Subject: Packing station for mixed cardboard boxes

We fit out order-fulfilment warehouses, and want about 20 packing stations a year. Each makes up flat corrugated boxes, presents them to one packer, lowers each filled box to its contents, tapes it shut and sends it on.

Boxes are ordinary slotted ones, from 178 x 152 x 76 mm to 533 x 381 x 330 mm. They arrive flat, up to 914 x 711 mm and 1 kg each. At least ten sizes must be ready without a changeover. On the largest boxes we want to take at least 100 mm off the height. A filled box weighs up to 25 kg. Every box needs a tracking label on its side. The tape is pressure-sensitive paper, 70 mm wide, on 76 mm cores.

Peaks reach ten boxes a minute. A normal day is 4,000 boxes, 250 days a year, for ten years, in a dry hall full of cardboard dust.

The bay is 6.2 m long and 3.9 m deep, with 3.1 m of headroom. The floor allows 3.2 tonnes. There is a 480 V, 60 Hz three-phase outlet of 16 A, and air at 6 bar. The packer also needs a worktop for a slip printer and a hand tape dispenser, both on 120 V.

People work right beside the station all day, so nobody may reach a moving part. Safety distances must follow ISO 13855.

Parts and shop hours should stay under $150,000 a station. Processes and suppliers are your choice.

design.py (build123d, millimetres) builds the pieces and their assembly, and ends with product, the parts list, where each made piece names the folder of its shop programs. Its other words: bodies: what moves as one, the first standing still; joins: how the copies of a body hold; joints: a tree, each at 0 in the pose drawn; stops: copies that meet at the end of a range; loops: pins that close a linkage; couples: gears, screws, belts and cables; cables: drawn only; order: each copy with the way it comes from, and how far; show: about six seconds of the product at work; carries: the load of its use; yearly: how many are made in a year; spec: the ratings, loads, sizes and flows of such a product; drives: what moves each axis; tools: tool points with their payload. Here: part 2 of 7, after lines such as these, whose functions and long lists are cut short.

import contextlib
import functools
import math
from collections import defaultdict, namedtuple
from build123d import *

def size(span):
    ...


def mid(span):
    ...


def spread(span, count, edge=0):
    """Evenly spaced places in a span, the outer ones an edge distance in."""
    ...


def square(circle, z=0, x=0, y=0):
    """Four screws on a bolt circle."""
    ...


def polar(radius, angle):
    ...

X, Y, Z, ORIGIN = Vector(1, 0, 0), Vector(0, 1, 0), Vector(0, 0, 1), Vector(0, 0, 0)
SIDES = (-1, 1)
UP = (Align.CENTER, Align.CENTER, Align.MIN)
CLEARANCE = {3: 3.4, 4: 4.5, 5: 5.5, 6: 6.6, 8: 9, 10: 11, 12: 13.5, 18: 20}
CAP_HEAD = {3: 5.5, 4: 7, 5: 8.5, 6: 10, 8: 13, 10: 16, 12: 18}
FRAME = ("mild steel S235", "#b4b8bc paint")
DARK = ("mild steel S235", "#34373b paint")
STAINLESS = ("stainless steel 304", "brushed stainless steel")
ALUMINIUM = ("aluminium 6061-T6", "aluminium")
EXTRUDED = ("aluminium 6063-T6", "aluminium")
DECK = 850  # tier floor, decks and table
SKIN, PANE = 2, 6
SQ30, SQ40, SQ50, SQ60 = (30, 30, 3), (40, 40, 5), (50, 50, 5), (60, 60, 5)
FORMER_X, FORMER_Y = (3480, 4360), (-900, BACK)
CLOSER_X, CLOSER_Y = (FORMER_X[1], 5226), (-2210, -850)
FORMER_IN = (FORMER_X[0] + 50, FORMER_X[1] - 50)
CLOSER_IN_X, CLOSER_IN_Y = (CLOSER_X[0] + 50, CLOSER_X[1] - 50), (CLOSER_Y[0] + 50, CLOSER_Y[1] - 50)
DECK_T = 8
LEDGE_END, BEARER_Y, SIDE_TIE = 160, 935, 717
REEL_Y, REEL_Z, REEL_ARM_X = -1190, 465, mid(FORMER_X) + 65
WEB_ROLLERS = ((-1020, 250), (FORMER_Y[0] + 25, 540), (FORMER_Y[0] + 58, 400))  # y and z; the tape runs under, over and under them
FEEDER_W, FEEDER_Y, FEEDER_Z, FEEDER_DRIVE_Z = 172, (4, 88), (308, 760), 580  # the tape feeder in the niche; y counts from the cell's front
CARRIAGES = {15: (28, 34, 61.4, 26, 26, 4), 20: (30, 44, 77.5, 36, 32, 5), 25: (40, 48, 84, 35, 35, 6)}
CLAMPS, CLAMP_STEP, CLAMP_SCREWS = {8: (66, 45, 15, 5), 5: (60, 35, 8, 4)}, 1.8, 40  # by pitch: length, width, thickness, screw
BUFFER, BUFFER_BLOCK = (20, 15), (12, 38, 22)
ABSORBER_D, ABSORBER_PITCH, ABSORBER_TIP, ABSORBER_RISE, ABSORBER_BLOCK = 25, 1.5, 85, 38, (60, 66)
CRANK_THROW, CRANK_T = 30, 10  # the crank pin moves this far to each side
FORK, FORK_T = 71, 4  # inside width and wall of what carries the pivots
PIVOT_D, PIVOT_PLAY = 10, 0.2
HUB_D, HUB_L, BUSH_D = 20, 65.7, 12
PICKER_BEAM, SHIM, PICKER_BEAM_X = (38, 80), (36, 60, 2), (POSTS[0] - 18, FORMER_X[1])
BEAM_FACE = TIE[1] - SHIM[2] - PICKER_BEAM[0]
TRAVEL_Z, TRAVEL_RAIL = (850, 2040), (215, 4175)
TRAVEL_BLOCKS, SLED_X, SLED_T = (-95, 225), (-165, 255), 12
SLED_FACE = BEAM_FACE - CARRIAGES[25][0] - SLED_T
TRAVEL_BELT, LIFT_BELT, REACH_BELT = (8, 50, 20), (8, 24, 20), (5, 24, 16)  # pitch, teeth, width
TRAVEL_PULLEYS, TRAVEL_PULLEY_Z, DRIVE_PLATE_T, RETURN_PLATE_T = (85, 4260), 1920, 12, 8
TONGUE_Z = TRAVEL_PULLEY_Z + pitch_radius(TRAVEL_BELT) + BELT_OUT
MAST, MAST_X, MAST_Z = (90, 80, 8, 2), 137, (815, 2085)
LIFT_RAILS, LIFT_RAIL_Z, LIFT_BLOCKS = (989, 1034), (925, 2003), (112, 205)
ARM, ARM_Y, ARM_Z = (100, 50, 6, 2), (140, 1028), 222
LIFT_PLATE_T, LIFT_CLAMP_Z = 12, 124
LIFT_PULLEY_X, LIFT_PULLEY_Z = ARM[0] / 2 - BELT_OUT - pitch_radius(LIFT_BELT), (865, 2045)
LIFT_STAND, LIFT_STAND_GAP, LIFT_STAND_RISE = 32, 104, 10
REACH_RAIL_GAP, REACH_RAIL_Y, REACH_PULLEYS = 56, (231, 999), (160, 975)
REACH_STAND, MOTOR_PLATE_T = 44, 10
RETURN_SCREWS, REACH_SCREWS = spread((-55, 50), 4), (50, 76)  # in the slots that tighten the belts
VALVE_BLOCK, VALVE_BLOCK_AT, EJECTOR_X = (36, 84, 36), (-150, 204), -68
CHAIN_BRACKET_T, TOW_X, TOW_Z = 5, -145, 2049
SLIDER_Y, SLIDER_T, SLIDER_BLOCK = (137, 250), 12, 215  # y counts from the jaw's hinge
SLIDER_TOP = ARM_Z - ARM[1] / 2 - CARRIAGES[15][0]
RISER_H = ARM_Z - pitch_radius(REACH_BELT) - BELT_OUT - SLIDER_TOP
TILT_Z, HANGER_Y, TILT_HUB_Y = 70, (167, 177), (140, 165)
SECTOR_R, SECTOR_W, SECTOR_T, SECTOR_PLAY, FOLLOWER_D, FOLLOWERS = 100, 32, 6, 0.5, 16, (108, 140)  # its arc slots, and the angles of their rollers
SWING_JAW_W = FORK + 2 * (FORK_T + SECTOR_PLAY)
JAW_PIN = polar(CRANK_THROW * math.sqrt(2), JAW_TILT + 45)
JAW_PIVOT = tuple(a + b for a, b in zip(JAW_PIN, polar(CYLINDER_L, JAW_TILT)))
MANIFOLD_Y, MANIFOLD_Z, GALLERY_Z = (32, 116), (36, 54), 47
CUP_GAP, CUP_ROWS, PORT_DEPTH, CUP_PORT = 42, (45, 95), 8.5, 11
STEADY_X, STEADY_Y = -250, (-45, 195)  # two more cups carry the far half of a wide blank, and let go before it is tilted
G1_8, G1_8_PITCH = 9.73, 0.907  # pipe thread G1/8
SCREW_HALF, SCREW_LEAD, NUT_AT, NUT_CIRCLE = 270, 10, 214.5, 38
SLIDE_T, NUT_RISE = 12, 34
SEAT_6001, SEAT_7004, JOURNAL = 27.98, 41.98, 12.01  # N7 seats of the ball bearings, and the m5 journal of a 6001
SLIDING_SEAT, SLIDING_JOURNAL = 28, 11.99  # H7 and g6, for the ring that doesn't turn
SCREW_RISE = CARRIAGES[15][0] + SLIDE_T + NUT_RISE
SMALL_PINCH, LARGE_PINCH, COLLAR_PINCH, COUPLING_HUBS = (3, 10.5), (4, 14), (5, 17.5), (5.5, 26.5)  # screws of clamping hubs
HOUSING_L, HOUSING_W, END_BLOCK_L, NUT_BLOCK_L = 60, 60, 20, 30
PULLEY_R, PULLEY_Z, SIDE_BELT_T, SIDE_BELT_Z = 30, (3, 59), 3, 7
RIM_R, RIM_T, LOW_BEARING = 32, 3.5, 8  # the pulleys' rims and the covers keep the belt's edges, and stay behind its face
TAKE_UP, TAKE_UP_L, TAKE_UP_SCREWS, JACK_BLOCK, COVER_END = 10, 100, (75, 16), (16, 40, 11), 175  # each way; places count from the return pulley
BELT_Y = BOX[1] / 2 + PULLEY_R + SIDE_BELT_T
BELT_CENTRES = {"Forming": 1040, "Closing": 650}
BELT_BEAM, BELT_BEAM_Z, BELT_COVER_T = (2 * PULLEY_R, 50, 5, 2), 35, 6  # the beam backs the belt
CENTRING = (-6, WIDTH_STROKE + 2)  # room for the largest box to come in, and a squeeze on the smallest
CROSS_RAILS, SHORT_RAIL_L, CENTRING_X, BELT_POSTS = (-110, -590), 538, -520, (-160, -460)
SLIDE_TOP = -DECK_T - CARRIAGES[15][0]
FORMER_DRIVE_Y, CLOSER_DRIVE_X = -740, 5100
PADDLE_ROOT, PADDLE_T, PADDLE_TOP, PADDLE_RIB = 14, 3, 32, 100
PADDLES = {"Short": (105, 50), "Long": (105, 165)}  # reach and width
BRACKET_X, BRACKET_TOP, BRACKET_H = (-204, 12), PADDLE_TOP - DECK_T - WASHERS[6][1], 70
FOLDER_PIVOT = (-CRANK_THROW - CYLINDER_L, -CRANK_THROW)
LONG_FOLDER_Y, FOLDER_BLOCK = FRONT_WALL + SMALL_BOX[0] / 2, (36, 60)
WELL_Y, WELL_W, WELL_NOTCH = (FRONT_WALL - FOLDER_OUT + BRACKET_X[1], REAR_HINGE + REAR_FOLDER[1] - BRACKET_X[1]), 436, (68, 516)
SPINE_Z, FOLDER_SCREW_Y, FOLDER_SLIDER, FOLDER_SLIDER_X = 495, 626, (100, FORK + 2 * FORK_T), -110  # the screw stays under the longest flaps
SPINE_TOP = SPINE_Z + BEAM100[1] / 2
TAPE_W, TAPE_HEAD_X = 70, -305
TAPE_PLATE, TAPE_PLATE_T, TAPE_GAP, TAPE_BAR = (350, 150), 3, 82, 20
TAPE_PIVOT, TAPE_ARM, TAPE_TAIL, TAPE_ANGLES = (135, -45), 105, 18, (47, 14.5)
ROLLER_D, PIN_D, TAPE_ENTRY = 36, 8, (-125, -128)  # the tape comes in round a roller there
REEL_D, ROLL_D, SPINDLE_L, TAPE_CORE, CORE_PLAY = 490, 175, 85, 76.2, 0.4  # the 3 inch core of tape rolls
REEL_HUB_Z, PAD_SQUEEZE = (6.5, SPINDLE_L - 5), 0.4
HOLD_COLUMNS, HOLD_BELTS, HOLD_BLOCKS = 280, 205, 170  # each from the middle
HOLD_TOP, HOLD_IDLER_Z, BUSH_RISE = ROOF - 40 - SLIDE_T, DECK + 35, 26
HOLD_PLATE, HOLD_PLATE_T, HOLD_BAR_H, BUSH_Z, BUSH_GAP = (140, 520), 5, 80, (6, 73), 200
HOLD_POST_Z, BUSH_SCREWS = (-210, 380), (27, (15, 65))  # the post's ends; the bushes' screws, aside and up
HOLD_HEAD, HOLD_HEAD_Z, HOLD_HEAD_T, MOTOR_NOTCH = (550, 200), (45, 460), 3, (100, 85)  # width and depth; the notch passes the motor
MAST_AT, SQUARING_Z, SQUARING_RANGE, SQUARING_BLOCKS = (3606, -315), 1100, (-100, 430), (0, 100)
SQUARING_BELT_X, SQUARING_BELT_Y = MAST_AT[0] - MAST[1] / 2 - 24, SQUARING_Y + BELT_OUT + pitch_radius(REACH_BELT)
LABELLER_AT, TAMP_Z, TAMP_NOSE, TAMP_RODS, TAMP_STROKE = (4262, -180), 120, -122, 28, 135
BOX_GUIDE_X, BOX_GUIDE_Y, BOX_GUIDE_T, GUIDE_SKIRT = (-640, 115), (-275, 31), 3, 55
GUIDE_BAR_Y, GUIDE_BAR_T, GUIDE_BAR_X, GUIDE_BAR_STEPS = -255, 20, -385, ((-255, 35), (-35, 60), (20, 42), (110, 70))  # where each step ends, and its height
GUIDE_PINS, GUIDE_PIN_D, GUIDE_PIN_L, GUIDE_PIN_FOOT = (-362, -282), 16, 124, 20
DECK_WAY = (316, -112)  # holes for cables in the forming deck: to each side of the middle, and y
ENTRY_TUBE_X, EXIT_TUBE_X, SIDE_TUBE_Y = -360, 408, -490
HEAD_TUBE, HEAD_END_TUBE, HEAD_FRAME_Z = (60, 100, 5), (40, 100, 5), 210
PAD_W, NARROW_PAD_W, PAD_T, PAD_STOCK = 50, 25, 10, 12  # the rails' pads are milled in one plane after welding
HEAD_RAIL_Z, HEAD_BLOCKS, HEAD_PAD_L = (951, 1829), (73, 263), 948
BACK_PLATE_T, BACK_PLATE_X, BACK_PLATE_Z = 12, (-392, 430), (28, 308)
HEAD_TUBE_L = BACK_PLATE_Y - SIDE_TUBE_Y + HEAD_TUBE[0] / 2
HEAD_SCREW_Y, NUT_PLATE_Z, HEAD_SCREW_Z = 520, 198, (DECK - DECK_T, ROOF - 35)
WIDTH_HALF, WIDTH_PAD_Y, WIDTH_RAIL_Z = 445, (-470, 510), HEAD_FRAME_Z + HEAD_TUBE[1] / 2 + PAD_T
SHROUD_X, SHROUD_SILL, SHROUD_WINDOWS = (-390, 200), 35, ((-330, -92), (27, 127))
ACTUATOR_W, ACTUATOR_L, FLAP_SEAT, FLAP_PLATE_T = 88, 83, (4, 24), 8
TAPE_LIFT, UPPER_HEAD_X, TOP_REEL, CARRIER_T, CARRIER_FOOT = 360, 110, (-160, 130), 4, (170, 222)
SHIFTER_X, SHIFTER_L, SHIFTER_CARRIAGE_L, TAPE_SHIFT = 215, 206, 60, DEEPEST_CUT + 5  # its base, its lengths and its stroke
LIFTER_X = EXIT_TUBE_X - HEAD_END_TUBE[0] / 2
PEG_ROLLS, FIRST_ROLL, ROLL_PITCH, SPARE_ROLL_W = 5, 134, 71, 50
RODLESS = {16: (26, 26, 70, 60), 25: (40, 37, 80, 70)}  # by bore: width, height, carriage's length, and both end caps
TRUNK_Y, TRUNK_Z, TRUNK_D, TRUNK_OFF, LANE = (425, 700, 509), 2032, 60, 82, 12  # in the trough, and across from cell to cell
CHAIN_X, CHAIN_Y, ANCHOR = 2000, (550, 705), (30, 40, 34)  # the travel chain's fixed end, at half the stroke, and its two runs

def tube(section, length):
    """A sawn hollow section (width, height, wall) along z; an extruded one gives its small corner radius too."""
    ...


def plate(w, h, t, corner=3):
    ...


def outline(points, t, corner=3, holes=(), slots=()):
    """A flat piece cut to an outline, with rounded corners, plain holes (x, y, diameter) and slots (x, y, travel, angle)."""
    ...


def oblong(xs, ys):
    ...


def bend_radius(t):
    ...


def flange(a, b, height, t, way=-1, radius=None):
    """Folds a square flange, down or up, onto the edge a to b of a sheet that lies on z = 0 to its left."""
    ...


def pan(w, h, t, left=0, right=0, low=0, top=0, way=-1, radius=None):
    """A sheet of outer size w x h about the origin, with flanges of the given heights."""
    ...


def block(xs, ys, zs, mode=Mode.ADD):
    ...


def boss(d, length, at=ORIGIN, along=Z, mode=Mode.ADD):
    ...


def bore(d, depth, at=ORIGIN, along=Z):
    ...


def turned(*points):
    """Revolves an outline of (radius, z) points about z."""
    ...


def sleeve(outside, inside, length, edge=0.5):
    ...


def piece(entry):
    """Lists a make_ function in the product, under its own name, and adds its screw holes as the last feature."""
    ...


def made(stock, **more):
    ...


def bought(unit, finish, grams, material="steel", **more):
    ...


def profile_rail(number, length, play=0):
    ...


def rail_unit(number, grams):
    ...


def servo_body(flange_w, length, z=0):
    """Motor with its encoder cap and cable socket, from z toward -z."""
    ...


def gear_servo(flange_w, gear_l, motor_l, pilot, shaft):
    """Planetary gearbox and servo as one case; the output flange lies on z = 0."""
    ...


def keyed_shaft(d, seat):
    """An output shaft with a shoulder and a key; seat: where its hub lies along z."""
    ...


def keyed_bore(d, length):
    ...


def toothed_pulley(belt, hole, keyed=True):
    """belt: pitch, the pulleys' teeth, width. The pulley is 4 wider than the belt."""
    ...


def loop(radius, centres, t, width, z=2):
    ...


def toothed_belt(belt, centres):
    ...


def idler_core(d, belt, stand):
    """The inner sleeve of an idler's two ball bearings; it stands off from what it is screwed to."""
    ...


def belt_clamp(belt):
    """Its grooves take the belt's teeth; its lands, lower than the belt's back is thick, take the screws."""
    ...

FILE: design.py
@rail_unit(25, 12600)
def make_travel_rail():
    return profile_rail(25, size(TRAVEL_RAIL))


@bought("laminated shim 36 x 60 x 2, peeled in steps of 0.05", "stainless steel", 32)
def make_beam_shim():
    return plate(*SHIM)


@bought("rubber buffer 20 x 15, M6 stud", "black rubber", 10, "rubber", threads=[{"male": True, "d": 6, "pitch": 1, "from": [0, 0, 0], "to": [0, 0, -10]}])
def make_buffer():
    with BuildPart() as buffer:
        turned((0, -10), (3, -10), (3, 0), (BUFFER[0] / 2, 0), (BUFFER[0] / 2, BUFFER[1]), (0, BUFFER[1]))
    return buffer.part


@made(ALUMINIUM)
def make_buffer_block():
    with BuildPart() as holder:
        Box(*BUFFER_BLOCK, align=UP)
    return holder.part


@bought("hydraulic shock absorber M25 x 1.5, stroke 25, 150 J, with hexagon collar", "blackened steel", 300,
        threads=[{"male": True, "d": ABSORBER_D, "pitch": ABSORBER_PITCH, "from": [0, 0, -45], "to": [0, 0, ABSORBER_BLOCK[0] / 2]}])
def make_shock_absorber():
    with BuildPart() as absorber:
        turned((0, -45), (ABSORBER_D / 2, -45), (ABSORBER_D / 2, 45), (4, 45), (4, ABSORBER_TIP - 12), (10, ABSORBER_TIP - 12), (10, ABSORBER_TIP - 0.5), (0, ABSORBER_TIP - 0.5))
        with BuildSketch(Plane.XY.offset(ABSORBER_BLOCK[0] / 2)):
            RegularPolygon(16, 6, major_radius=False)
        extrude(amount=8)
    return absorber.part


@made(ALUMINIUM)
def make_absorber_block():
    """It stands on the beam's face; the absorber lies in line with the sled."""
    long, high = ABSORBER_BLOCK
    with BuildPart() as holder:
        block((-long / 2, long / 2), (-20, ABSORBER_RISE + 22), (0, high))
        bore(ABSORBER_D, long, (-long / 2, ABSORBER_RISE, CARRIAGES[25][0] + SLED_T / 2), X)  # tapped M25 x 1.5
    return holder.part


@made(ALUMINIUM)
def make_travel_motor_plate():
    return outline(oblong((-80, 80), (-60, TRAVEL_Z[1] + 35 - TRAVEL_PULLEY_Z)), DRIVE_PLATE_T, 8, [(0, 0, 60.2)])


@made(("mild steel S235", "zinc steel"))
def make_travel_idler_plate():
    """The sides of its slots bear on the screws and take the moment of the belt's pull."""
    ends = RETURN_SCREWS[0] - 18, RETURN_SCREWS[-1] + 18
    return outline(oblong(ends, (-30, TRAVEL_Z[1] + 35 - TRAVEL_PULLEY_Z)), RETURN_PLATE_T, 8, slots=[(x, TRAVEL_Z[1] - TRAVEL_PULLEY_Z, 10, 0) for x in RETURN_SCREWS])


TRAVEL_MOTOR = "servo motor 1.5 kW 480 V 3000 rpm, 4.8 N m, 14 N m peak, spring brake 24 V, absolute encoder, with right-angle planetary gearbox 10:1"
TRAVEL_SEAT = (DRIVE_PLATE_T + 2, DRIVE_PLATE_T + 6 + TRAVEL_BELT[2])


@bought(TRAVEL_MOTOR, "black paint", 11400)
def make_travel_motor():
    """The motor stands up into the hood."""
    with BuildPart() as case:
        boss(90, 25, (0, 0, -25))
        boss(60, 3)
        block((-45, 45), (-45, 100), (-112, -22))
        with BuildPart(mode=Mode.PRIVATE) as motor:
            servo_body(100, 210)
        with Locations(Plane((0, 100, -67), x_dir=-Z, z_dir=-Y)):
            add(motor.part)
        bore(23.2, 33, (0, 0, -30))
    return case.part


@bought(TRAVEL_MOTOR, "bright steel", 195)
def make_travel_shaft():
    return keyed_shaft(20, TRAVEL_SEAT)


@bought("timing pulley HTD 8M, 50 teeth, 20 mm belt, bore 20, keyway", "aluminium", 800, "aluminium")
def make_travel_pulley():
    return toothed_pulley(TRAVEL_BELT, 20)


WIDE_IDLER = "toothed idler HTD 8M on two sealed ball bearings, 50 teeth for the travel and 24 for the lift"


@bought(WIDE_IDLER, "aluminium", 780, "aluminium")
def make_travel_idler():
    return toothed_pulley(TRAVEL_BELT, 17, False)


@bought("timing belt HTD 8M with steel cords, 20 wide, open, 8750 long", "black rubber", 1000, "rubber", flexible=True)
def make_travel_belt():
    return toothed_belt(TRAVEL_BELT, size(TRAVEL_PULLEYS))


@made(ALUMINIUM)
def make_upper_sled():
    return outline(oblong(SLED_X, (TONGUE_Z + 10 - TRAVEL_Z[1], MAST_Z[1] - TRAVEL_Z[1])), SLED_T, 5, [(LIFT_PULLEY_X, LIFT_PULLEY_Z[1] - TRAVEL_Z[1], 26)])


@made(ALUMINIUM)
def make_lower_sled():
    return outline(oblong(SLED_X, (MAST_Z[0] - TRAVEL_Z[0], ABSORBER_RISE + 12)), SLED_T, 5)


@made(ALUMINIUM)
def make_belt_tongue():
    return outline(oblong((-67, 67), (0, BEAM_FACE + 36 - SLED_FACE)), 10)


@bought("toothed clamp plate HTD 8M for a 20 mm belt, 8 teeth", "aluminium", 100, "aluminium")
def make_travel_clamp():
    return belt_clamp(TRAVEL_BELT)


# ---------------------------------------------------------------- Picker: lift

@made(EXTRUDED)
def make_mast():
    return tube(MAST, size(MAST_Z))


@rail_unit(20, 2380)
def make_lift_rail():
    return profile_rail(20, size(LIFT_RAIL_Z))


@made(ALUMINIUM)
def make_lift_plate():
    """x is the product's y."""
    top = ARM_Z + ARM[1] / 2
    low, high, edge = LIFT_CLAMP_Z - 69, LIFT_CLAMP_Z + 69, LIFT_RAILS[1] + 22
    return outline([(LIFT_RAILS[0] - 22, low), (edge + 12, low), (edge + 12, high), (edge, high + 12), (edge, top), (840, top), (840, top - ARM[1])], LIFT_PLATE_T, 5)


@made(ALUMINIUM)
def make_lift_motor_plate():
    side = [(43, -41), (43, -12), (68, -12), (68, 41)]
    return outline(side + [(-x, y) for x, y in reversed(side)], MOTOR_PLATE_T, 6, [(0, 0, 60.2)], [(s * LIFT_STAND_GAP / 2, LIFT_STAND_RISE, 6, 90) for s in SIDES])


@made(ALUMINIUM)
def make_spacer():
    """It stands under the lift motor's plate, and between the inner rings of a return pulley."""
    return sleeve(20, 12.5, LIFT_STAND)


LIFT_MOTOR = "servo motor 750 W 480 V 3000 rpm, spring brake 24 V, absolute encoder, with planetary gearbox 10:1"
LIFT_SEAT = (MOTOR_PLATE_T + 6, MOTOR_PLATE_T + 10 + LIFT_BELT[2])


@bought(LIFT_MOTOR, "black paint", 5400)
def make_lift_motor():
    return gear_servo(80, 95, 160, 60, 20)


@bought(LIFT_MOTOR, "bright steel", 205)
def make_lift_shaft():
    return keyed_shaft(20, LIFT_SEAT)


@bought("timing pulley HTD 8M, 24 teeth, 20 mm belt, bore 20, keyway", "aluminium", 160, "aluminium")
def make_lift_pulley():
    return toothed_pulley(LIFT_BELT, 20)


@bought(WIDE_IDLER, "aluminium", 170, "aluminium")
def make_lift_idler():
    return toothed_pulley(LIFT_BELT, 17, False)


@bought(WIDE_IDLER, "bright steel", 40)
def make_lift_idler_core():
    return idler_core(17, LIFT_BELT, 2)


@bought("timing belt HTD 8M, 20 wide, open, 2552 long", "grey rubber", 260, "rubber", flexible=True)
def make_lift_belt():
    return toothed_belt(LIFT_BELT, size(LIFT_PULLEY_Z))


# ---------------------------------------------------------------- Picker: reach

@made(EXTRUDED)
def make_reach_arm():
    return tube(ARM, size(ARM_Y))


@rail_unit(15, 1130)
def make_reach_rail():
    return profile_rail(15, size(REACH_RAIL_Y))


@made(ALUMINIUM)
def make_reach_motor_plate():
    return outline(oblong((-32, 93), (-30, 30)), MOTOR_PLATE_T, 6, [(0, 0, 40.2)], [(x, 0, 5, 0) for x in REACH_SCREWS])


@made(ALUMINIUM)
def make_reach_stand():
    with BuildPart() as stand:
        Box(50, 16, REACH_STAND, align=UP)
    return stand.part


REACH_MOTOR = "servo motor 400 W 480 V 3000 rpm, spring brake 24 V, absolute encoder, with planetary gearbox 5:1"
REACH_SEAT = (MOTOR_PLATE_T + REACH_STAND - 30, MOTOR_PLATE_T + REACH_STAND - 26 + REACH_BELT[2])


@bought(REACH_MOTOR, "black paint", 2400)
def make_reach_motor():
    return gear_servo(60, 60, 103, 40, 14)


@bought(REACH_MOTOR, "bright steel", 120)
def make_reach_shaft():
    return keyed_shaft(14, REACH_SEAT)


@bought("timing pulley T5, 24 teeth, 16 mm belt, bore 14, keyway", "aluminium", 50, "aluminium")
def make_reach_pulley():
    return toothed_pulley(REACH_BELT, 14)


REACH_IDLER = "toothed idler T5, 24 teeth, on two sealed ball bearings"


@bought(REACH_IDLER, "aluminium", 55, "aluminium")
def make_reach_idler():
    return toothed_pulley(REACH_BELT, 12, False)


@bought(REACH_IDLER, "bright steel", 26)
def make_reach_idler_core():
    return idler_core(12, REACH_BELT, 10)


@bought("timing belt T5, 16 wide, open, 1750 long", "white rubber", 60, "rubber", flexible=True)
def make_reach_belt():
    return toothed_belt(REACH_BELT, size(REACH_PULLEYS))


@bought("toothed clamp plate T5 for a 16 mm belt, 12 teeth", "aluminium", 38, "aluminium")
def make_reach_clamp():
    return belt_clamp(REACH_BELT)


@made(ALUMINIUM)
def make_clamp_riser():
    with BuildPart() as riser:
        Box(*CLAMPS[REACH_BELT[0]][:2], RISER_H, align=UP)
    return riser.part


@made(ALUMINIUM)
def make_reach_slider():
    """Its outrigger carries the steadying cups."""
    (near, far), tip = SLIDER_Y, STEADY_Y[0] - 16
    return outline([(47, near), (47, far), (STEADY_X - 16, far), (STEADY_X - 16, tip), (STEADY_X + 16, tip), (STEADY_X + 36, near)], SLIDER_T, 4)


STEM_L = SLIDER_TOP - SLIDER_T - MANIFOLD_Z[0]


@bought("suction cup stem with flow valve that shuts an uncovered cup, G1/8 female, push-in port 6, tapped M8", "aluminium", 75, "aluminium",
        threads=[{"male": False, "d": G1_8, "pitch": G1_8_PITCH, "from": [0, 0, STEM_L], "to": [0, 0, STEM_L - PORT_DEPTH]}])
def make_cup_stem():
    with BuildPart() as stem:
        add(sleeve(18, 0, STEM_L))
        boss(12, 16, (0, 0, 60), X)
        bore(G1_8, PORT_DEPTH, (0, 0, STEM_L), -Z)
        bore(4, STEM_L - 57, (0, 0, STEM_L), -Z)
        bore(3.5, 16, (0, 0, 60), X)
    return stem.part


# ---------------------------------------------------------------- Picker: tilt, jaws and cups

@made(ALUMINIUM)
def make_tilt_hanger():
    return outline([(-45, -42), (45, -42), (45, SLIDER_TOP - SLIDER_T - TILT_Z), (-45, SLIDER_TOP - SLIDER_T - TILT_Z)], size(HANGER_Y), 3, [(0, 0, 28.2)])


VANE_ACTUATOR = "vane rotary air actuator 63, 90 degrees, two ball bearings, tapped on both faces, three switches, 20 N m at 6 bar"
TILT_SEAT = (HANGER_Y[1] - TILT_HUB_Y[1], HANGER_Y[1] - TILT_HUB_Y[0])


def vane_actuator():
    with BuildPart() as case:
        with BuildSketch() as body:
            Rectangle(ACTUATOR_W, ACTUATOR_W)
            chamfer(body.vertices(), 12)
        extrude(amount=-ACTUATOR_L)
        boss(28, 3)
        bore(20.2, 33, (0, 0, -30))
    return case.part


@bought(VANE_ACTUATOR, "#45484c paint", 1250, "aluminium")
def make_vane_actuator():
    return vane_actuator()


@bought(VANE_ACTUATOR, "bright steel", 140)
def make_tilt_shaft():
    return keyed_shaft(17, TILT_SEAT)


@made(ALUMINIUM)
def make_tilt_hub():
    with BuildPart() as hub:
        Box(FORK, 44, size(TILT_HUB_Y), align=UP)
        keyed_bore(17, size(TILT_HUB_Y))
    return hub.part


def head_cheek(hole):
    """x is the product's y, from the crease; its nose reaches over the swing jaw and carries the rollers."""
    (px, pz), low, over = JAW_PIVOT, MANIFOLD_Z[0], MANIFOLD_Z[1] + 1.5
    return outline([(28, low), (TILT_HUB_Y[1], low), (TILT_HUB_Y[1], 99), (px + 12, pz + 12), (px - 14, pz + 12), (-36, 108), (-89, 68), (-84, over), (14, over)], FORK_T, 4, [(px, pz, hole)])


@made(STAINLESS)
def make_plain_cheek():
    return head_cheek(PIVOT_D + 0.1)


@made(STAINLESS)
def make_tapped_cheek():
    return head_cheek(8)


def manifold(width):
    """Two galleries, each with two cups; y runs from the hinge."""
    with BuildPart() as jaw:
        block((-width / 2, width / 2), MANIFOLD_Y, MANIFOLD_Z)
        for x in (-CUP_GAP / 2, CUP_GAP / 2):
            bore(6.75, MANIFOLD_Y[1] - CUP_ROWS[0] + 2, (x, MANIFOLD_Y[1], GALLERY_Z), -Y)
            bore(8, PORT_DEPTH, (x, MANIFOLD_Y[1], GALLERY_Z), -Y)  # M8 for the hose fitting
            for y in CUP_ROWS:
                bore(G1_8, PORT_DEPTH, (x, y, MANIFOLD_Z[0]))
                bore(8.8, CUP_PORT, (x, y, MANIFOLD_Z[0]))
    return jaw.part


@made(ALUMINIUM)
def make_fixed_jaw():
    return manifold(FORK)


@made(ALUMINIUM)
def make_swing_jaw():
    return manifold(SWING_JAW_W)


@made(STAINLESS)
def make_jaw_crank():
    (px, pz), top = JAW_PIN, MANIFOLD_Z[1]
    return outline([(-100, top), (-30, top), (px - 12, pz - 11), (px + 11, pz - 11), (px + 11, pz + 8), (-22, top + 18), (-100, top + 14)], CRANK_T, 3, [(px, pz, PIVOT_D + PIVOT_PLAY)])


@made(("steel C45", "blackened steel"))
def make_jaw_sector():
    """Its slot is centred on the crease and runs on two rollers, so that no pin lies in the board's way."""
    inner, outer, low, start = SECTOR_R - SECTOR_W / 2, SECTOR_R + SECTOR_W / 2, MANIFOLD_Z[0], FOLLOWERS[0] - 90
    heel = (-math.sqrt(outer ** 2 - low ** 2), low)
    with BuildPart() as sector:
        with BuildSketch():
            with BuildLine():
                ThreePointArc(polar(outer, start), (0, outer), heel)
                Polyline(heel, (-52, low), polar(inner, 128))
                ThreePointArc(polar(inner, 128), (0, inner), polar(inner, start))
                RadiusArc(polar(inner, start), polar(outer, start), -SECTOR_W / 2)
            make_face()
            SlotArc(Edge.make_circle(SECTOR_R, start_angle=start, end_angle=FOLLOWERS[1]), FOLLOWER_D + 0.15, mode=Mode.SUBTRACT)
        extrude(amount=SECTOR_T)
    return sector.part


@bought("cam follower KR16, stud M6", "bright steel", 19, "bearing steel", threads=[{"male": True, "d": 6, "pitch": 1, "from": [0, 0, 0], "to": [0, 0, -16]}])
def make_cam_follower():
    with BuildPart() as follower:
        turned((0, -16), (3, -16), (3, 0), (6, 0), (6, 0.6), (FOLLOWER_D / 2, 0.6), (FOLLOWER_D / 2, 11.6), (6, 11.6), (6, 12.2), (0, 12.2))
        with BuildSketch(Plane.XY.offset(12.2)):
            RegularPolygon(2, 6, major_radius=False)
        extrude(amount=-4, mode=Mode.SUBTRACT)
    return follower.part


@bought("bellows suction cup 40 mm, 1.5 folds, polyurethane, G1/8 male, 42 N", "#2f7d4f rubber", 22, "rubber", threads=[{"male": True, "d": G1_8, "pitch": G1_8_PITCH, "from": [0, 0, 0], "to": [0, 0, -7]}])
def make_suction_cup():
    with BuildPart() as cup:
        turned((2, -7), (G1_8 / 2, -7), (G1_8 / 2, 0), (7.5, 0), (7.5, 5), (10, 5), (10, 12), (18.4, 20), (10, 27), (20, MANIFOLD_Z[0]), (17, MANIFOLD_Z[0]), (7, 27), (15, 20), (2, 10))
    return cup.part


@bought("push-in fitting, 6 mm hose, M8 male", "nickel", 9, "brass", threads=[{"male": True, "d": 8, "pitch": 1.25, "from": [0, 0, 0], "to": [0, 0, -6]}])
def make_hose_fitting():
    with BuildPart() as fitting:
        turned((2, -6), (4, -6), (4, 0), (6, 0), (6, 14), (3, 14), (3, 3), (2, 3))
    return fitting.part


@bought("vacuum ejector with filter, valve and vacuum switch, 24 V, 90 l/min", "black plastic", 160, "PA6-GF30")
def make_ejector():
    return plate(38, 24, 36, 2)


@bought("laser distance sensor 24 V, 50 to 500 mm", "#2456a6 plastic", 60, "ABS")
def make_stack_sensor():
    return plate(40, 26, 20, 2)


@bought("valve block 24 V, two 5/2 valves, two air take-offs, 8 inputs, EtherCAT", "#9aa0a6 plastic", 290, "aluminium")
def make_valve_block():
    return plate(*VALVE_BLOCK, 2)


def chain_bracket(length):
    """It reaches out along x from the face x = 0, with its back on z = 0 and its foot folded up."""
    with BuildPart() as bracket:
        with Locations((length / 2, 0, 0)):
            add(pan(length, 36, CHAIN_BRACKET_T, left=40, way=1))
    return bracket.part


@made(STAINLESS)
def make_tow_arm():
    return chain_bracket(SLED_FACE - CHAIN_Y[1] + 20)


@made(STAINLESS)
def make_chain_bracket():
    return chain_bracket(170)


@made(STAINLESS)
def make_head_bracket():
    return chain_bracket(80)


# ---------------------------------------------------------------- Opposed ball screws

BALL_SCREW = "ball screw 16 x 10, made to length with its preloaded flanged nuts, one hand or right and left hand, 10.8 kN"


def screw_spindle(half):
    with BuildPart() as screw:
        turned((0, -half - 10), (6, -half - 10), (6, -half), (8, -half), (8, half), (6, half), (6, half + 31), (0, half + 31))
    return screw.part


def flanged_nut():
    with BuildPart() as nut:
        turned((8.05, -10), (24, -10), (24, 0), (13.98, 0), (13.98, 32), (8.05, 32))
        Box(40, 60, 80, mode=Mode.INTERSECT)
    return nut.part


@bought(BALL_SCREW, "bright steel", 850, "bearing steel")
def make_opposed_screw():
    return screw_spindle(SCREW_HALF)


@bought(BALL_SCREW, "grey steel", 190, "bearing steel")
def make_ball_nut():
    return flanged_nut()


@bought(BALL_SCREW, "bright steel", 850, "bearing steel")
def make_folder_screw():
    return screw_spindle(SCREW_HALF)


@made(ALUMINIUM)
def make_nut_block():
    with BuildPart() as holder:
        block((-HOUSING_W / 2, HOUSING_W / 2), (-22, NUT_RISE), (0, NUT_BLOCK_L))
        Hole(14)
    return holder.part


def bearing_block(length):
    """z runs outward along the screw; the foot is at y = SCREW_RISE."""
    with BuildPart() as housing:
        block((-HOUSING_W / 2, HOUSING_W / 2), (-HOUSING_W / 2, SCREW_RISE), (0, length))
        Hole(11)
        bore(SLIDING_SEAT, 8)
    return housing.part


@made(ALUMINIUM)
def make_motor_housing():
    with BuildPart() as housing:
        add(bearing_block(HOUSING_L))
        bore(36, HOUSING_L - 12, (0, 0, 12))
        bore(50, 4, (0, 0, HOUSING_L - 4))  # pilot of a 60 mm servo flange
        for z in COUPLING_HUBS:
            bore(8, 22, (-SMALL_PINCH[1], -HOUSING_W / 2, 17 + z), Y)  # for the coupling's key
    return housing.part


@made(ALUMINIUM)
def make_end_block():
    return bearing_block(END_BLOCK_L)

def bearing_ring(number):
    return piece({"bought": f"BEARING {number}"})


@bearing_ring(6001)
def make_outer_ring_6001():
    return sleeve(28, 17.7, 8, 0)


@bearing_ring(6001)
def make_inner_ring_6001():
    return sleeve(17.1, 12, 8, 0)


def slit(pinch, z, length):
    """Slits a hub toward +x, with the seat of its screw; pinch: the screw's size and distance from the axis."""
    d, x = pinch
    block((0, 2 * x), (-0.5, 0.5), (z - length / 2, z + length / 2), Mode.SUBTRACT)
    bore(CLEARANCE[d], 2 * x, (x, 0, z), Y)
    bore(CAP_HEAD[d] + 0.5, 2 * x, (x, d, z), Y)


@bought("jaw coupling 30 x 32 with clamping hubs, bores 12 and 14", "aluminium", 45, "aluminium")
def make_coupling():
    with BuildPart() as coupling:
        turned((6, 0), (15, 0), (15, 11), (13, 11), (13, 21), (15, 21), (15, 32), (7, 32), (7, 15), (6, 15))
        for z in COUPLING_HUBS:
            slit(SMALL_PINCH, z, 11)
    return coupling.part


SETTING_MOTOR = "servo motor 400 W 480 V 3000 rpm, 1.27 N m, absolute encoder, flange 60"


def servo(flange_w, length, pilot, shaft, circle=70, ear=7, room=5):
    with BuildPart() as case:
        servo_body(flange_w, length)
        boss(pilot - 0.04, 3)
        bore(shaft + 0.2, 33, (0, 0, -30))
        for x, y, _ in square(circle):  # room for the flange screws
            block((x - room, x + room), (y - room, y + room), (-length, -ear), Mode.SUBTRACT)
            block(sorted((x, 2 * x)), sorted((y - math.copysign(room, y), 2 * y)), (-length, -ear), Mode.SUBTRACT)
            block(sorted((x - math.copysign(room, x), 2 * x)), sorted((y, 2 * y)), (-length, -ear), Mode.SUBTRACT)
    return case.part


@bought(SETTING_MOTOR, "black paint", 1250)
def make_setting_motor():
    return servo(60, 100, 50, 14)


@bought(SETTING_MOTOR, "bright steel", 65)
def make_setting_shaft():
    with BuildPart() as shaft:
        boss(14, 56.8, (0, 0, -29.8))
    return shaft.part


# ---------------------------------------------------------------- Side belts of both cells

@rail_unit(15, 780)
def make_short_rail():
    return profile_rail(15, SHORT_RAIL_L)


@made(ALUMINIUM)
def make_belt_slide():
    return outline([(CROSS_RAILS[1] - 25, -29), (-75, -29), (-55, -55), (55, -55), (55, 55), (-55, 55), (-75, 29), (CROSS_RAILS[1] - 25, 29)], SLIDE_T, 6, [(0, 0, 60.2)])


BELT_MOTOR = "geared motor 370 W 480 V, 10:1, 280 rpm, 11 N m, incremental encoder, flange output"
BELT_SEAT = tuple(z - SLIDE_TOP + SLIDE_T for z in PULLEY_Z)


@bought(BELT_MOTOR, "#3a3d42 paint", 9500, "aluminium")
def make_belt_motor():
    with BuildPart() as case:
        turned((0, 3), (30, 3), (30, 0), (52, 0), (52, -90), (62, -95), (62, -250), (65, -250), (65, -295), (55, -305), (0, -305))
        block((-100, -55), (-40, 40), (-200, -120))  # terminal box
        bore(23.2, 33, (0, 0, -30))
    return case.part


@bought(BELT_MOTOR, "bright steel", 390)
def make_belt_shaft():
    return keyed_shaft(20, BELT_SEAT)


NYLON = ("PA6", "white plastic")


def rimmed_pulley():
    top = size(PULLEY_Z)
    turned((0, 0), (RIM_R - 0.5, 0), (RIM_R, 0.5), (RIM_R, RIM_T - 0.5), (PULLEY_R, RIM_T), (PULLEY_R, top - 0.5), (PULLEY_R - 0.5, top), (0, top))


@made(NYLON)
def make_drive_pulley():
    with BuildPart() as pulley:
        rimmed_pulley()
        keyed_bore(20, size(PULLEY_Z))
    return pulley.part


@made(ALUMINIUM)
def make_return_pulley():
    """The lower bearing lies deep, so that the stud's washer and screw stay inside."""
    with BuildPart() as pulley:
        rimmed_pulley()
        Hole(11)
        bore(SEAT_6001, LOW_BEARING + 8)
        bore(SEAT_6001, 8, (0, 0, size(PULLEY_Z) - 8))
    return pulley.part


STUD_L = size(PULLEY_Z) - LOW_BEARING + 0.1


@made(STAINLESS)
def make_pulley_stud():
    r, collar = SLIDING_JOURNAL / 2, BELT_COVER_T + 1
    with BuildPart() as stud:
        turned((0, -collar), (8, -collar), (8, 0), (r, 0), (r, STUD_L - 0.5), (5.5, STUD_L), (0, STUD_L))
    return stud.part


@made(STAINLESS)
def make_take_up_plate():
    """The stud is welded into it; it slides on the beam to tighten the belt."""
    with BuildPart() as slide:
        with BuildSketch():
            Circle(RIM_R)
            Rectangle(TAKE_UP_L, 2 * RIM_R, align=(Align.MIN, Align.CENTER))
            Circle(8.1, mode=Mode.SUBTRACT)
            with Locations([(TAKE_UP_SCREWS[0], s * TAKE_UP_SCREWS[1]) for s in SIDES]):
                SlotCenterToCenter(2 * TAKE_UP, CLEARANCE[6], mode=Mode.SUBTRACT)
        extrude(amount=BELT_COVER_T)
    return slide.part


@made(ALUMINIUM)
def make_jack_block():
    with BuildPart() as jack:
        Box(*JACK_BLOCK, align=UP)
    return jack.part


@made(ALUMINIUM)
def make_belt_post():
    return sleeve(24, 9, BELT_BEAM_Z - BELT_BEAM[1] / 2 - SLIDE_TOP)


def belt_cover(cell):
    with BuildPart() as cover:
        with BuildSketch():
            Circle(RIM_R)
            Rectangle(BELT_CENTRES[cell] - COVER_END, 2 * RIM_R, align=(Align.MAX, Align.CENTER))
            Circle(13, mode=Mode.SUBTRACT)
        extrude(amount=BELT_COVER_T)
    return cover.part


@made(ALUMINIUM)
def make_forming_belt_cover():
    return belt_cover("Forming")


@made(ALUMINIUM)
def make_closing_belt_cover():
    return belt_cover("Closing")


@made(EXTRUDED)
def make_forming_belt_beam():
    return tube(BELT_BEAM, BELT_CENTRES["Forming"] - 70 - TAKE_UP)


@made(EXTRUDED)
def make_closing_belt_beam():
    return tube(BELT_BEAM, BELT_CENTRES["Closing"] - 70 - TAKE_UP)


@bought("side belt, PVC with grip face, 50 wide, endless, 2255 long", "#9c1c1c rubber", 400, "rubber", flexible=True)
def make_forming_belt():
    return loop(PULLEY_R + 0.05, BELT_CENTRES["Forming"], SIDE_BELT_T - 0.15, 50, 0)


@bought("side belt, PVC with grip face, 50 wide, endless, 1480 long", "#9c1c1c rubber", 260, "rubber", flexible=True)
def make_closing_belt():
    return loop(PULLEY_R + 0.05, BELT_CENTRES["Closing"], SIDE_BELT_T - 0.15, 50, 0)


def deck(xs, width, cuts):
    """x counts from the drive pulleys, with slots for their shafts and the belts' posts."""
    with BuildPart() as part:
        with BuildSketch() as sketch:
            with Locations((mid(xs), 0)):
                RectangleRounded(size(xs), width, 4)
            with Locations([(x, s * (BELT_Y - mid(CENTRING))) for x in (0, *BELT_POSTS) for s in SIDES]):
                SlotCenterToCenter(size(CENTRING) + 2, 27, rotation=90, mode=Mode.SUBTRACT)
            for x, y, w, h, r in cuts:
                with Locations((x, y)):
                    Circle(r, mode=Mode.SUBTRACT) if w == 0 else RectangleRounded(w, h, r, mode=Mode.SUBTRACT)
        extrude(amount=DECK_T)
    return part.part


@made(STAINLESS)
def make_forming_deck():
    well = (FORMER_DRIVE_Y - mid(WELL_Y), 0, size(WELL_Y), WELL_W, 4), (FORMER_DRIVE_Y - LONG_FOLDER_Y, 0, *WELL_NOTCH, 4)
    return deck((FORMER_DRIVE_Y - BEARER_Y - 22, FORMER_DRIVE_Y - FORMER_Y[0] - 2), size(FORMER_IN) - 4, [*well, (TAPE_HEAD_X, 0, TAPE_PLATE[0] - 2 * TAPE_BAR - 2, TAPE_GAP + 2, 4), *((FORMER_DRIVE_Y - DECK_WAY[1], s * DECK_WAY[0], 0, 0, TRUNK_D / 2) for s in SIDES)])


@made(STAINLESS)
def make_closing_deck():
    return deck((CLOSER_IN_X[0] + 2 - CLOSER_DRIVE_X, CLOSER_IN_X[1] - 2 - CLOSER_DRIVE_X), size(CLOSER_IN_Y) - 2 * PAD_T - 4, [(mid(CLOSER_X) - CLOSER_DRIVE_X, HEAD_SCREW_Y, 0, 0, 16)])


# ---------------------------------------------------------------- Folders

@made(STAINLESS)
def make_folder_bracket():
    with BuildPart() as bracket:
        with Locations((mid(BRACKET_X), 0, BRACKET_TOP - FORK_T)):
            add(pan(size(BRACKET_X), FORK + 2 * FORK_T, FORK_T, low=BRACKET_H, top=BRACKET_H))
        for x, z in ((0, 0), FOLDER_PIVOT):
            bore(PIVOT_D + 0.1, FORK, (x, 0, z), Y)
            bore(8, FORK, (x, 0, z), -Y)  # tapped M8
    return bracket.part


@made(STAINLESS)
def make_folder_crank():
    top, c = PADDLE_TOP - PADDLE_T, CRANK_THROW
    with BuildPart() as crank:
        add(outline([(-16, -7), (c, -c - 14), (c + 14, -c), (17, 0), (PADDLE_RIB, top - 10), (PADDLE_RIB, top), (20, top), (13, 16), (-7, 16), (-16, 7)], CRANK_T, 4, [(c, -c, PIVOT_D + PIVOT_PLAY)]))
        Hole(HUB_D / 2 + 0.1)
    return crank.part


def paddle(kind):
    reach, wide = PADDLES[kind]
    return outline(oblong((PADDLE_ROOT, reach), (-wide / 2, wide / 2)), PADDLE_T, 10)


@made(STAINLESS)
def make_short_paddle():
    return paddle("Short")


@made(STAINLESS)
def make_long_paddle():
    return paddle("Long")


@made(ALUMINIUM)
def make_folder_block():
    """It hangs a long folder under its side belt's beam, so that the folder follows the box's width."""
    with BuildPart() as hanger:
        Box(*FOLDER_BLOCK, BELT_BEAM_Z - BELT_BEAM[1] / 2 + PADDLE_TOP - BRACKET_TOP, align=UP)
    return hanger.part


@made(ALUMINIUM)
def make_folder_slider():
    return plate(*FOLDER_SLIDER, SLIDE_T)


@made(STAINLESS)
def make_folder_cheek():
    """Two of them stand on the slider and carry the rear folder's bracket."""
    return outline(oblong((-FOLDER_SLIDER[0] / 2, FOLDER_SLIDER[0] / 2), (0, DECK - PADDLE_TOP + 10 - SPINE_TOP - CARRIAGES[15][0])), FORK_T)


# ---------------------------------------------------------------- Tape heads and reels

TAPE_HEAD = "taping head for pressure-sensitive tape to 72 wide, 350 long, 50 legs, with linked sprung arms and guarded blade"


@bought(TAPE_HEAD, "brushed stainless steel", 3400, "stainless steel 304")
def make_tape_head():
    """Two side plates on spacers, with the arms' pins and stops, the blade and the entry roller."""
    (w, h), top, half = TAPE_PLATE, -DECK_T, TAPE_GAP / 2
    with BuildPart() as head:
        for y in (-half - TAPE_PLATE_T, half):
            with BuildSketch(Plane.XZ.offset(-y)):
                with Locations((0, top - h / 2)):
                    RectangleRounded(w, h, 2)
                    with Locations((0, -20)):
                        RectangleRounded(160, 60, 15, mode=Mode.SUBTRACT)
            extrude(amount=-TAPE_PLATE_T)
        with Locations([(x, 0, z) for x, z in tape_spacers()]):
            Box(TAPE_BAR, TAPE_GAP, TAPE_BAR)
        stops = [Vector(-TAPE_TAIL, s * (8 + PIN_D / 2)).rotate(Axis.Z, angle) for s, angle in zip(SIDES, TAPE_ANGLES)]
        for s, p in ((s, p) for s in SIDES for p in (ORIGIN, *stops)):
            boss(PIN_D, TAPE_GAP, (s * (p.X - TAPE_PIVOT[0]), -half, p.Y + TAPE_PIVOT[1]), Y)
        boss(ROLLER_D, TAPE_GAP, (TAPE_ENTRY[0], -half, TAPE_ENTRY[1]), Y)
        block((-4, 4), (-half, half), (-45, -30))
        with BuildSketch(Plane.YZ):
            Polygon((-36, -30), (36, -30), *((36 - 3 * k, -14 + 3 * (k % 2)) for k in range(25)), align=None)
        extrude(amount=0.75, both=True)
    return head.part


def tape_spacers():
    return [(s * (TAPE_PLATE[0] - TAPE_BAR) / 2, -DECK_T - down) for down in (TAPE_BAR / 2, TAPE_PLATE[1] - TAPE_BAR / 2) for s in SIDES]


@bought(TAPE_HEAD, "black rubber", 230, "stainless steel 304")
def make_tape_arm():
    """x runs from the pivot to the roller, y along the pivot."""
    wide, t = TAPE_GAP - 0.6, 3
    with BuildPart() as arm:
        for y in (-wide / 2, wide / 2 - t):
            with BuildSketch(Plane.XZ.offset(-y)):
                with Locations(((TAPE_ARM - TAPE_TAIL) / 2, 0)):
                    SlotCenterToCenter(TAPE_ARM + TAPE_TAIL + 4, 16)
            extrude(amount=-t)
        boss(PIN_D, wide, (TAPE_ARM, -wide / 2, 0), Y)
        boss(ROLLER_D, TAPE_W + 4, (TAPE_ARM, -TAPE_W / 2 - 2, 0), Y)
        bore(PIN_D + 0.1, wide, (0, -wide / 2, 0), Y)
    return arm.part


@bought("guide roller 36 x 74 on two ball bearings, spindle tapped M8", "white plastic", 170, "acetal (POM)")
def make_web_roller():
    with BuildPart() as roller:
        turned((0, 0), (9, 0), (9, 8), (ROLLER_D / 2, 8), (ROLLER_D / 2, TAPE_W + 12), (0, TAPE_W + 12))
    return roller.part


@bought("tape feeder 24 V 30 W with driven roller, tension roller and tape-end sensor", "#55585d paint", 4400, "aluminium")
def make_tape_feeder():
    """It draws the tape off the roll, so that the head gets it slack."""
    (front, rear), (low, top) = FEEDER_Y, FEEDER_Z
    with BuildPart() as feeder:
        block((-5, 0), FEEDER_Y, FEEDER_Z)
        block((-FEEDER_W, 0), (rear - 4, rear), FEEDER_Z)
        block((-FEEDER_W, 0), FEEDER_Y, (low, low + 60))
        block((-FEEDER_W, 0), FEEDER_Y, (FEEDER_DRIVE_Z, top))
        for x in spread((-FEEDER_W, 0), 4, 32):
            block((x - 6, x + 6), (front, front + 5), (FEEDER_DRIVE_Z, top), Mode.SUBTRACT)  # ribs of the drive's housing
        for y, z in WEB_ROLLERS[1:]:
            boss(ROLLER_D, TAPE_W + 14, (0, y - FORMER_Y[0], z), -X)
        block((-TAPE_W - 15, -5), (rear - 4, rear), (z - 15, z + 25), Mode.SUBTRACT)  # the tape's way out
    return feeder.part


@made(STAINLESS)
def make_reel_spindle():
    with BuildPart() as spindle:
        turned((0, 0), (12.5, 0), (13, 0.5), (13, 6.3), (10, 6.3), (10, SPINDLE_L - 0.5), (9.5, SPINDLE_L), (0, SPINDLE_L))
    return spindle.part


@made(NYLON)
def make_reel_hub():
    return sleeve(TAPE_CORE - CORE_PLAY, 20.25, size(REEL_HUB_Z))


@bought("felt friction ring 36 x 21 x 5.4", "grey felt", 2, "felt")
def make_reel_brake():
    """The keeper squeezes it against the hub, so that the roll doesn't overrun."""
    return sleeve(36, 21, SPINDLE_L - REEL_HUB_Z[1] + PAD_SQUEEZE, 0)


@bought("star knob 50 with stud M8 x 20", "black plastic", 45, "PA6-GF30", threads=[{"male": True, "d": 8, "pitch": 1.25, "from": [0, 0, 0], "to": [0, 0, -20]}])
def make_reel_knob():
    with BuildPart() as knob:
        turned((0, -20), (4, -20), (4, 0), (10, 0), (10, 10), (25, 14), (25, 24), (21, 27), (0, 27))
        with PolarLocations(29, 6):
            Cylinder(9, 27, align=UP, mode=Mode.SUBTRACT)
    return knob.part


@made(ALUMINIUM)
def make_reel_flange():
    with BuildPart() as disc:
        with BuildSketch():
            Circle(REEL_D / 2)
            Circle(14, mode=Mode.SUBTRACT)
            with PolarLocations(140, 5):
                Circle(72, mode=Mode.SUBTRACT)
        extrude(amount=3)
    return disc.part


@made(ALUMINIUM)
def make_reel_bar():
    with BuildPart() as bar:
        with BuildSketch():
            SlotOverall(REEL_D - 50, 36)
        extrude(amount=4)
    return bar.part


@made(ALUMINIUM)
def make_reel_disc():
    return sleeve(120, 0, 4, 0)


PAPER = "#6b4527 paper"


@bought("spare roll of gummed paper tape, 50 wide, core 76.2", PAPER, 790, "card", prop=True)
def make_tape_roll():
    return sleeve(ROLL_D, TAPE_CORE, SPARE_ROLL_W, 3)


def threaded_roll(turn, rollers):
    """A roll with its web led round rollers [(x, y, turn)]; a turn of 1 is anticlockwise."""
    wheels = [(ORIGIN, turn * (ROLL_D / 2 - 0.3))] + [(Vector(x, y), way * (ROLLER_D / 2 + 0.8)) for x, y, way in rollers]
    with BuildPart() as roll:
        add(sleeve(ROLL_D, TAPE_CORE, TAPE_W, 0))
        with BuildSketch():
            with BuildLine():
                straight = None
                for (a, ra), (b, rb) in zip(wheels, wheels[1:]):
                    left = Z.cross((b - a).normalized().rotate(Axis.Z, -math.degrees(math.asin((rb - ra) / (b - a).length))))
                    if straight:
                        TangentArc(straight @ 1, a - left * ra, tangent=straight % 1)
                    straight = Line(a - left * ra, b - left * rb)
            trace(line_width=1)
        extrude(amount=TAPE_W)
    return roll.part


THREADED = "roll of pressure-sensitive paper tape, 70 wide, with its web threaded"


@bought(THREADED + " to the lower head", PAPER, 1200, "card", prop=True)
def make_lower_tape():
    """x points away from the cell, y up."""
    entry = FORMER_DRIVE_Y - TAPE_HEAD_X - TAPE_ENTRY[0], DECK + TAPE_ENTRY[1]
    return threaded_roll(1, [(REEL_Y - y, z - REEL_Z + CORE_PLAY / 2, way) for (y, z), way in zip((*WEB_ROLLERS, entry), (-1, 1, -1, -1))])


@bought(THREADED + " to the upper head", PAPER, 1100, "card", prop=True)
def make_upper_tape():
    return threaded_roll(1, [(UPPER_HEAD_X + TAPE_ENTRY[0] - TOP_REEL[0], -TAPE_ENTRY[1] - TOP_REEL[1] + CORE_PLAY / 2, 1)])


# ---------------------------------------------------------------- Hold-down of the forming cell

@bought("hardened and ground shaft 25 h6, ends tapped M8", "ground steel", 4720, "bearing steel")
def make_hold_column():
    return sleeve(25, 0, HOLD_TOP - DECK, 0)


@bought("slit shaft collar 25 x 48 x 15", "blackened steel", 140)
def make_stop_collar():
    with BuildPart() as collar:
        add(sleeve(48, 25, 15, 0))
        slit(COLLAR_PINCH, 7.5, 15)
    return collar.part


@made(ALUMINIUM)
def make_hold_bridge():
    return plate(size(FORMER_X) - 10, 70, SLIDE_T)


@bought("ball bush 25 in aluminium housing, sealed", "aluminium", 600, "aluminium")
def make_ball_bush():
    with BuildPart() as bush:
        block((-38, 38), (-25, BUSH_RISE), (0, size(BUSH_Z)))
        Hole(12.53)
    return bush.part


@made(("aluminium 6061-T6", "#2c2e31 paint"))
def make_hold_bar():
    """Each upright takes two ball bushes, which share the moment of the plate."""
    side = [(HOLD_COLUMNS + 40, 0), (HOLD_COLUMNS + 40, BUSH_GAP + HOLD_BAR_H), (HOLD_COLUMNS - 40, BUSH_GAP + HOLD_BAR_H), (HOLD_COLUMNS - 40, HOLD_BAR_H)]
    return outline(side + [(-x, y) for x, y in reversed(side)], SLIDE_T, 5)


@made(STAINLESS)
def make_hold_plate():
    """The shoe that bears on the top flaps; it passes between the wall arms at their narrowest."""
    return pan(*HOLD_PLATE, HOLD_PLATE_T, 60, 60, 70, 40, way=1)


@made(STAINLESS)
def make_hold_post():
    return tube(SQ60, size(HOLD_POST_Z))


@made(("mild steel S235", "#8d9296 paint"))
def make_hold_head():
    """A deep channel that braces the bar's uprights against the moment of the shoe."""
    wide, deep = HOLD_HEAD
    with BuildPart() as head:
        add(pan(wide, size(HOLD_HEAD_Z), HOLD_HEAD_T, deep, deep, way=1))
        with BuildSketch():
            with Locations((0, size(HOLD_HEAD_Z) / 2)):
                RectangleRounded(MOTOR_NOTCH[0], 2 * MOTOR_NOTCH[1], 10)
        extrude(amount=HOLD_HEAD_T, mode=Mode.SUBTRACT)
    return head.part


@made(ALUMINIUM)
def make_gate_plate():
    """It reaches from the mast over the left belt; its blade comes down between the belts. x counts from the middle of the cell."""
    heel, root, half = SQUARING_BELT_X - 30 - mid(FORMER_X), MAST_AT[0] + 30 - mid(FORMER_X), HOLD_PLATE[0] / 2
    low = DECK + 10 - SQUARING_Z - SQUARING_RANGE[0]
    with BuildPart() as gate:
        add(outline([(heel, -30), (root, -30), (root + 30, 0), (-half - 30, 0), (-half, -30), (-half, low), (half, low), (half, 60), (root, 130), (heel + 45, 130), (heel, 85)], SLIDE_T, 6))
        with BuildSketch() as window:
            Polygon((root + 20, 28), (-half, 28), (-half, 60), (root + 20, 97), align=None)
            fillet(window.vertices(), 8)
        extrude(amount=SLIDE_T, mode=Mode.SUBTRACT)
    return gate.part


@made(("steel C45", "bright steel"))
def make_cross_shaft():
    r, end = JOURNAL / 2, HOLD_BELTS + REACH_BELT[2] + 4
    with BuildPart() as shaft:
        turned((0, -end), (5.5, -end), (r, 0.5 - end), (r, -HOLD_BLOCKS), (8, -HOLD_BLOCKS), (8, HOLD_BLOCKS), (r, HOLD_BLOCKS), (r, end - 0.5), (5.5, end), (0, end))
    return shaft.part


HOLD_MOTOR = "servo motor 400 W 480 V, spring brake 24 V, absolute encoder, with hollow-shaft bevel gearbox 8:1 and clamping hub"


@bought(HOLD_MOTOR, "black paint", 3400)
def make_hold_motor():
    with BuildPart() as case:
        block((-35, 35), (-35, SCREW_RISE), (-35, 35))
        Hole(13.1)
        with BuildPart(mode=Mode.PRIVATE) as motor:
            servo_body(60, 140)
        with Locations(Plane((35, 0, 0), x_dir=Z, z_dir=-X)):
            add(motor.part)
    return case.part


@bought(HOLD_MOTOR, "bright steel", 260)
def make_hollow_shaft():
    with BuildPart() as shaft:
        turned((8, -35), (13, -35), (13, 35.5), (20, 35.5), (20, 48), (8, 48))
        slit(LARGE_PINCH, 42, 12)
    return shaft.part


@bought("timing pulley T5, 24 teeth, 16 mm belt, with clamping hub 12", "aluminium", 70, "aluminium")
def make_hold_pulley():
    with BuildPart() as pulley:
        add(toothed_pulley(REACH_BELT, 11.9, False))
        turned((6, -12), (15, -12), (15, 0), (6, 0))
        slit(SMALL_PINCH, -6.5, 11)
    return pulley.part


@bought("timing belt T5, 16 wide, open, 2374 long", "#3fa45b rubber", 85, "rubber", flexible=True)
def make_hold_belt():
    return toothed_belt(REACH_BELT, HOLD_TOP - SCREW_RISE - HOLD_IDLER_Z)


@made(ALUMINIUM)
def make_idler_post():
    with BuildPart() as post:
        Box(20, 40, 50, align=UP)
    return post.part


LABELLER = "print-and-apply labeller 24 V on its post, tamp pad on a guided air cylinder 16 x 135, 120 N at 6 bar"


@bought(LABELLER, "#c9ccce paint", 13600, "aluminium")
def make_labeller():
    with BuildPart() as unit:
        block((-20, 42), (-160, -60), (0, 13))
        boss(40, 70, (20, -110, 8))
        block((0, 85), (-230, 40), (75, 330))  # printer
        boss(150, 12, (0, -110, 240), -X)  # label roll
        block((TAMP_NOSE, 0), (-26, 26), (TAMP_Z - 22, TAMP_Z + 22))
        for s in SIDES:
            bore(10.1, 200, (TAMP_NOSE, s * TAMP_RODS / 2, TAMP_Z), X)
    return unit.part


@bought(LABELLER, "bright steel", 400)
def make_tamp_pad():
    with BuildPart() as pad:
        block((TAMP_NOSE - 15, TAMP_NOSE - 0.5), (-40, 40), (TAMP_Z - 40, TAMP_Z + 40))
        for s in SIDES:
            boss(10, 198, (TAMP_NOSE - 0.5, s * TAMP_RODS / 2, TAMP_Z), X)
    return pad.part


# ---------------------------------------------------------------- Box guide of the closing cell

@made(STAINLESS)
def make_box_guide():
    """It covers the front belt and follows the box's width with it; its nose leads the box on from the belt to the exit."""
    (start, end), (outer, inner), t = BOX_GUIDE_X, BOX_GUIDE_Y, BOX_GUIDE_T
    fold, seat = outer + bend_radius(t) + t, COVER_END + 5 - BELT_CENTRES["Closing"]
    with BuildPart() as guide:
        with BuildSketch() as sketch:
            Polygon((start, fold), (end, fold), (end, inner - 7), (20, inner), (seat, inner), (seat, -45), (start, -45), align=None)
            fillet(sketch.vertices().filter_by(lambda corner: corner.Y > fold + 1), 8)
            with Locations([(x, -135) for x in spread(BOX_GUIDE_X, 3, 145)]):
                RectangleRounded(150, 120, 20, mode=Mode.SUBTRACT)
            Circle(14, mode=Mode.SUBTRACT)  # round the drive pulley's end screw
        extrude(amount=t)
        flange((start, fold), (end, fold), GUIDE_SKIRT, t)
    return guide.part


@made(ALUMINIUM)
def make_guide_bar():
    """It stiffens the guide's free edge and carries the pins."""
    starts = [GUIDE_BAR_X] + [x for x, _ in GUIDE_BAR_STEPS]
    top = [(x, high) for start, (end, high) in zip(starts, GUIDE_BAR_STEPS) for x in (start, end)]
    return outline([(starts[0], 0), (starts[-1], 0), *reversed(top)], GUIDE_BAR_T, 8)


@made(ALUMINIUM)
def make_guide_pin():
    """Each carries a sensor that looks at the box's wall; the two tell that it stands square under the head."""
    r, foot = GUIDE_PIN_D / 2, GUIDE_BAR_T / 2
    with BuildPart() as pin:
        turned((0, 0), (foot - 0.5, 0), (foot, 0.5), (foot, GUIDE_PIN_FOOT), (r, GUIDE_PIN_FOOT + 2), (r, GUIDE_PIN_L - 1), (r - 1, GUIDE_PIN_L), (0, GUIDE_PIN_L))
    return pin.part


# ---------------------------------------------------------------- Closing head: frame and lift

@made(DARK)
def make_head_side_tube():
    return tube(HEAD_TUBE, LIFTER_X - ENTRY_TUBE_X - HEAD_TUBE[0] / 2)


@made(DARK)
def make_head_entry_tube():
    return tube(HEAD_TUBE, HEAD_TUBE_L)


@made(DARK)
def make_head_end_tube():
    return tube(HEAD_END_TUBE, HEAD_TUBE_L)


def rail_pad(length, width=PAD_W):
    with BuildPart() as pad:
        Box(length, width, PAD_T, align=UP)
    return pad.part


@made(FRAME)
def make_column_pad():
    return rail_pad(HEAD_PAD_L)


@made(DARK)
def make_carriage_pad():
    return rail_pad(size(BACK_PLATE_Z) - 10)


@made(DARK)
def make_width_pad():
    return rail_pad(size(WIDTH_PAD_Y))


@made(DARK)
def make_narrow_pad():
    return rail_pad(2 * WIDTH_HALF, NARROW_PAD_W)


@made(("mild steel S235", "#55585c paint"))
def make_head_shroud():
    """It hangs on the side tube, between the door and the knives."""
    top = HEAD_FRAME_Z + HEAD_TUBE[1] / 2
    with BuildPart() as shroud:
        add(outline(oblong(SHROUD_X, (0, top)), SKIN, 8))
        with BuildSketch():
            for window in SHROUD_WINDOWS:
                with Locations((mid(window), mid((SHROUD_SILL, HEAD_FRAME_Z)))):
                    RectangleRounded(size(window), HEAD_FRAME_Z - SHROUD_SILL, 8)
        extrude(amount=SKIN, mode=Mode.SUBTRACT)
    return shroud.part


@made(STAINLESS)
def make_tape_carrier():
    """y is the head's z. Its foot lies on the shifter's carriage, and its nose passes under the shifter."""
    end, nose, tail = SHIFTER_X - RODLESS[25][1] - 10 - CARRIER_T - bend_radius(CARRIER_T), UPPER_HEAD_X + TAPE_PLATE[0] / 2, TOP_REEL[0] - 25
    (low, high), under = CARRIER_FOOT, TOP_REEL[1] - 25
    with BuildPart() as carrier:
        with BuildSketch():
            Polygon((tail, under), (nose, under), (nose, low - 6), (end - 6, low - 6), (end - 6, low), (end, low), (end, high), (UPPER_HEAD_X, high), (tail, under + 60), align=None)
        extrude(amount=CARRIER_T)
        flange((end, low), (end, high), 48, CARRIER_T)
    return carrier.part
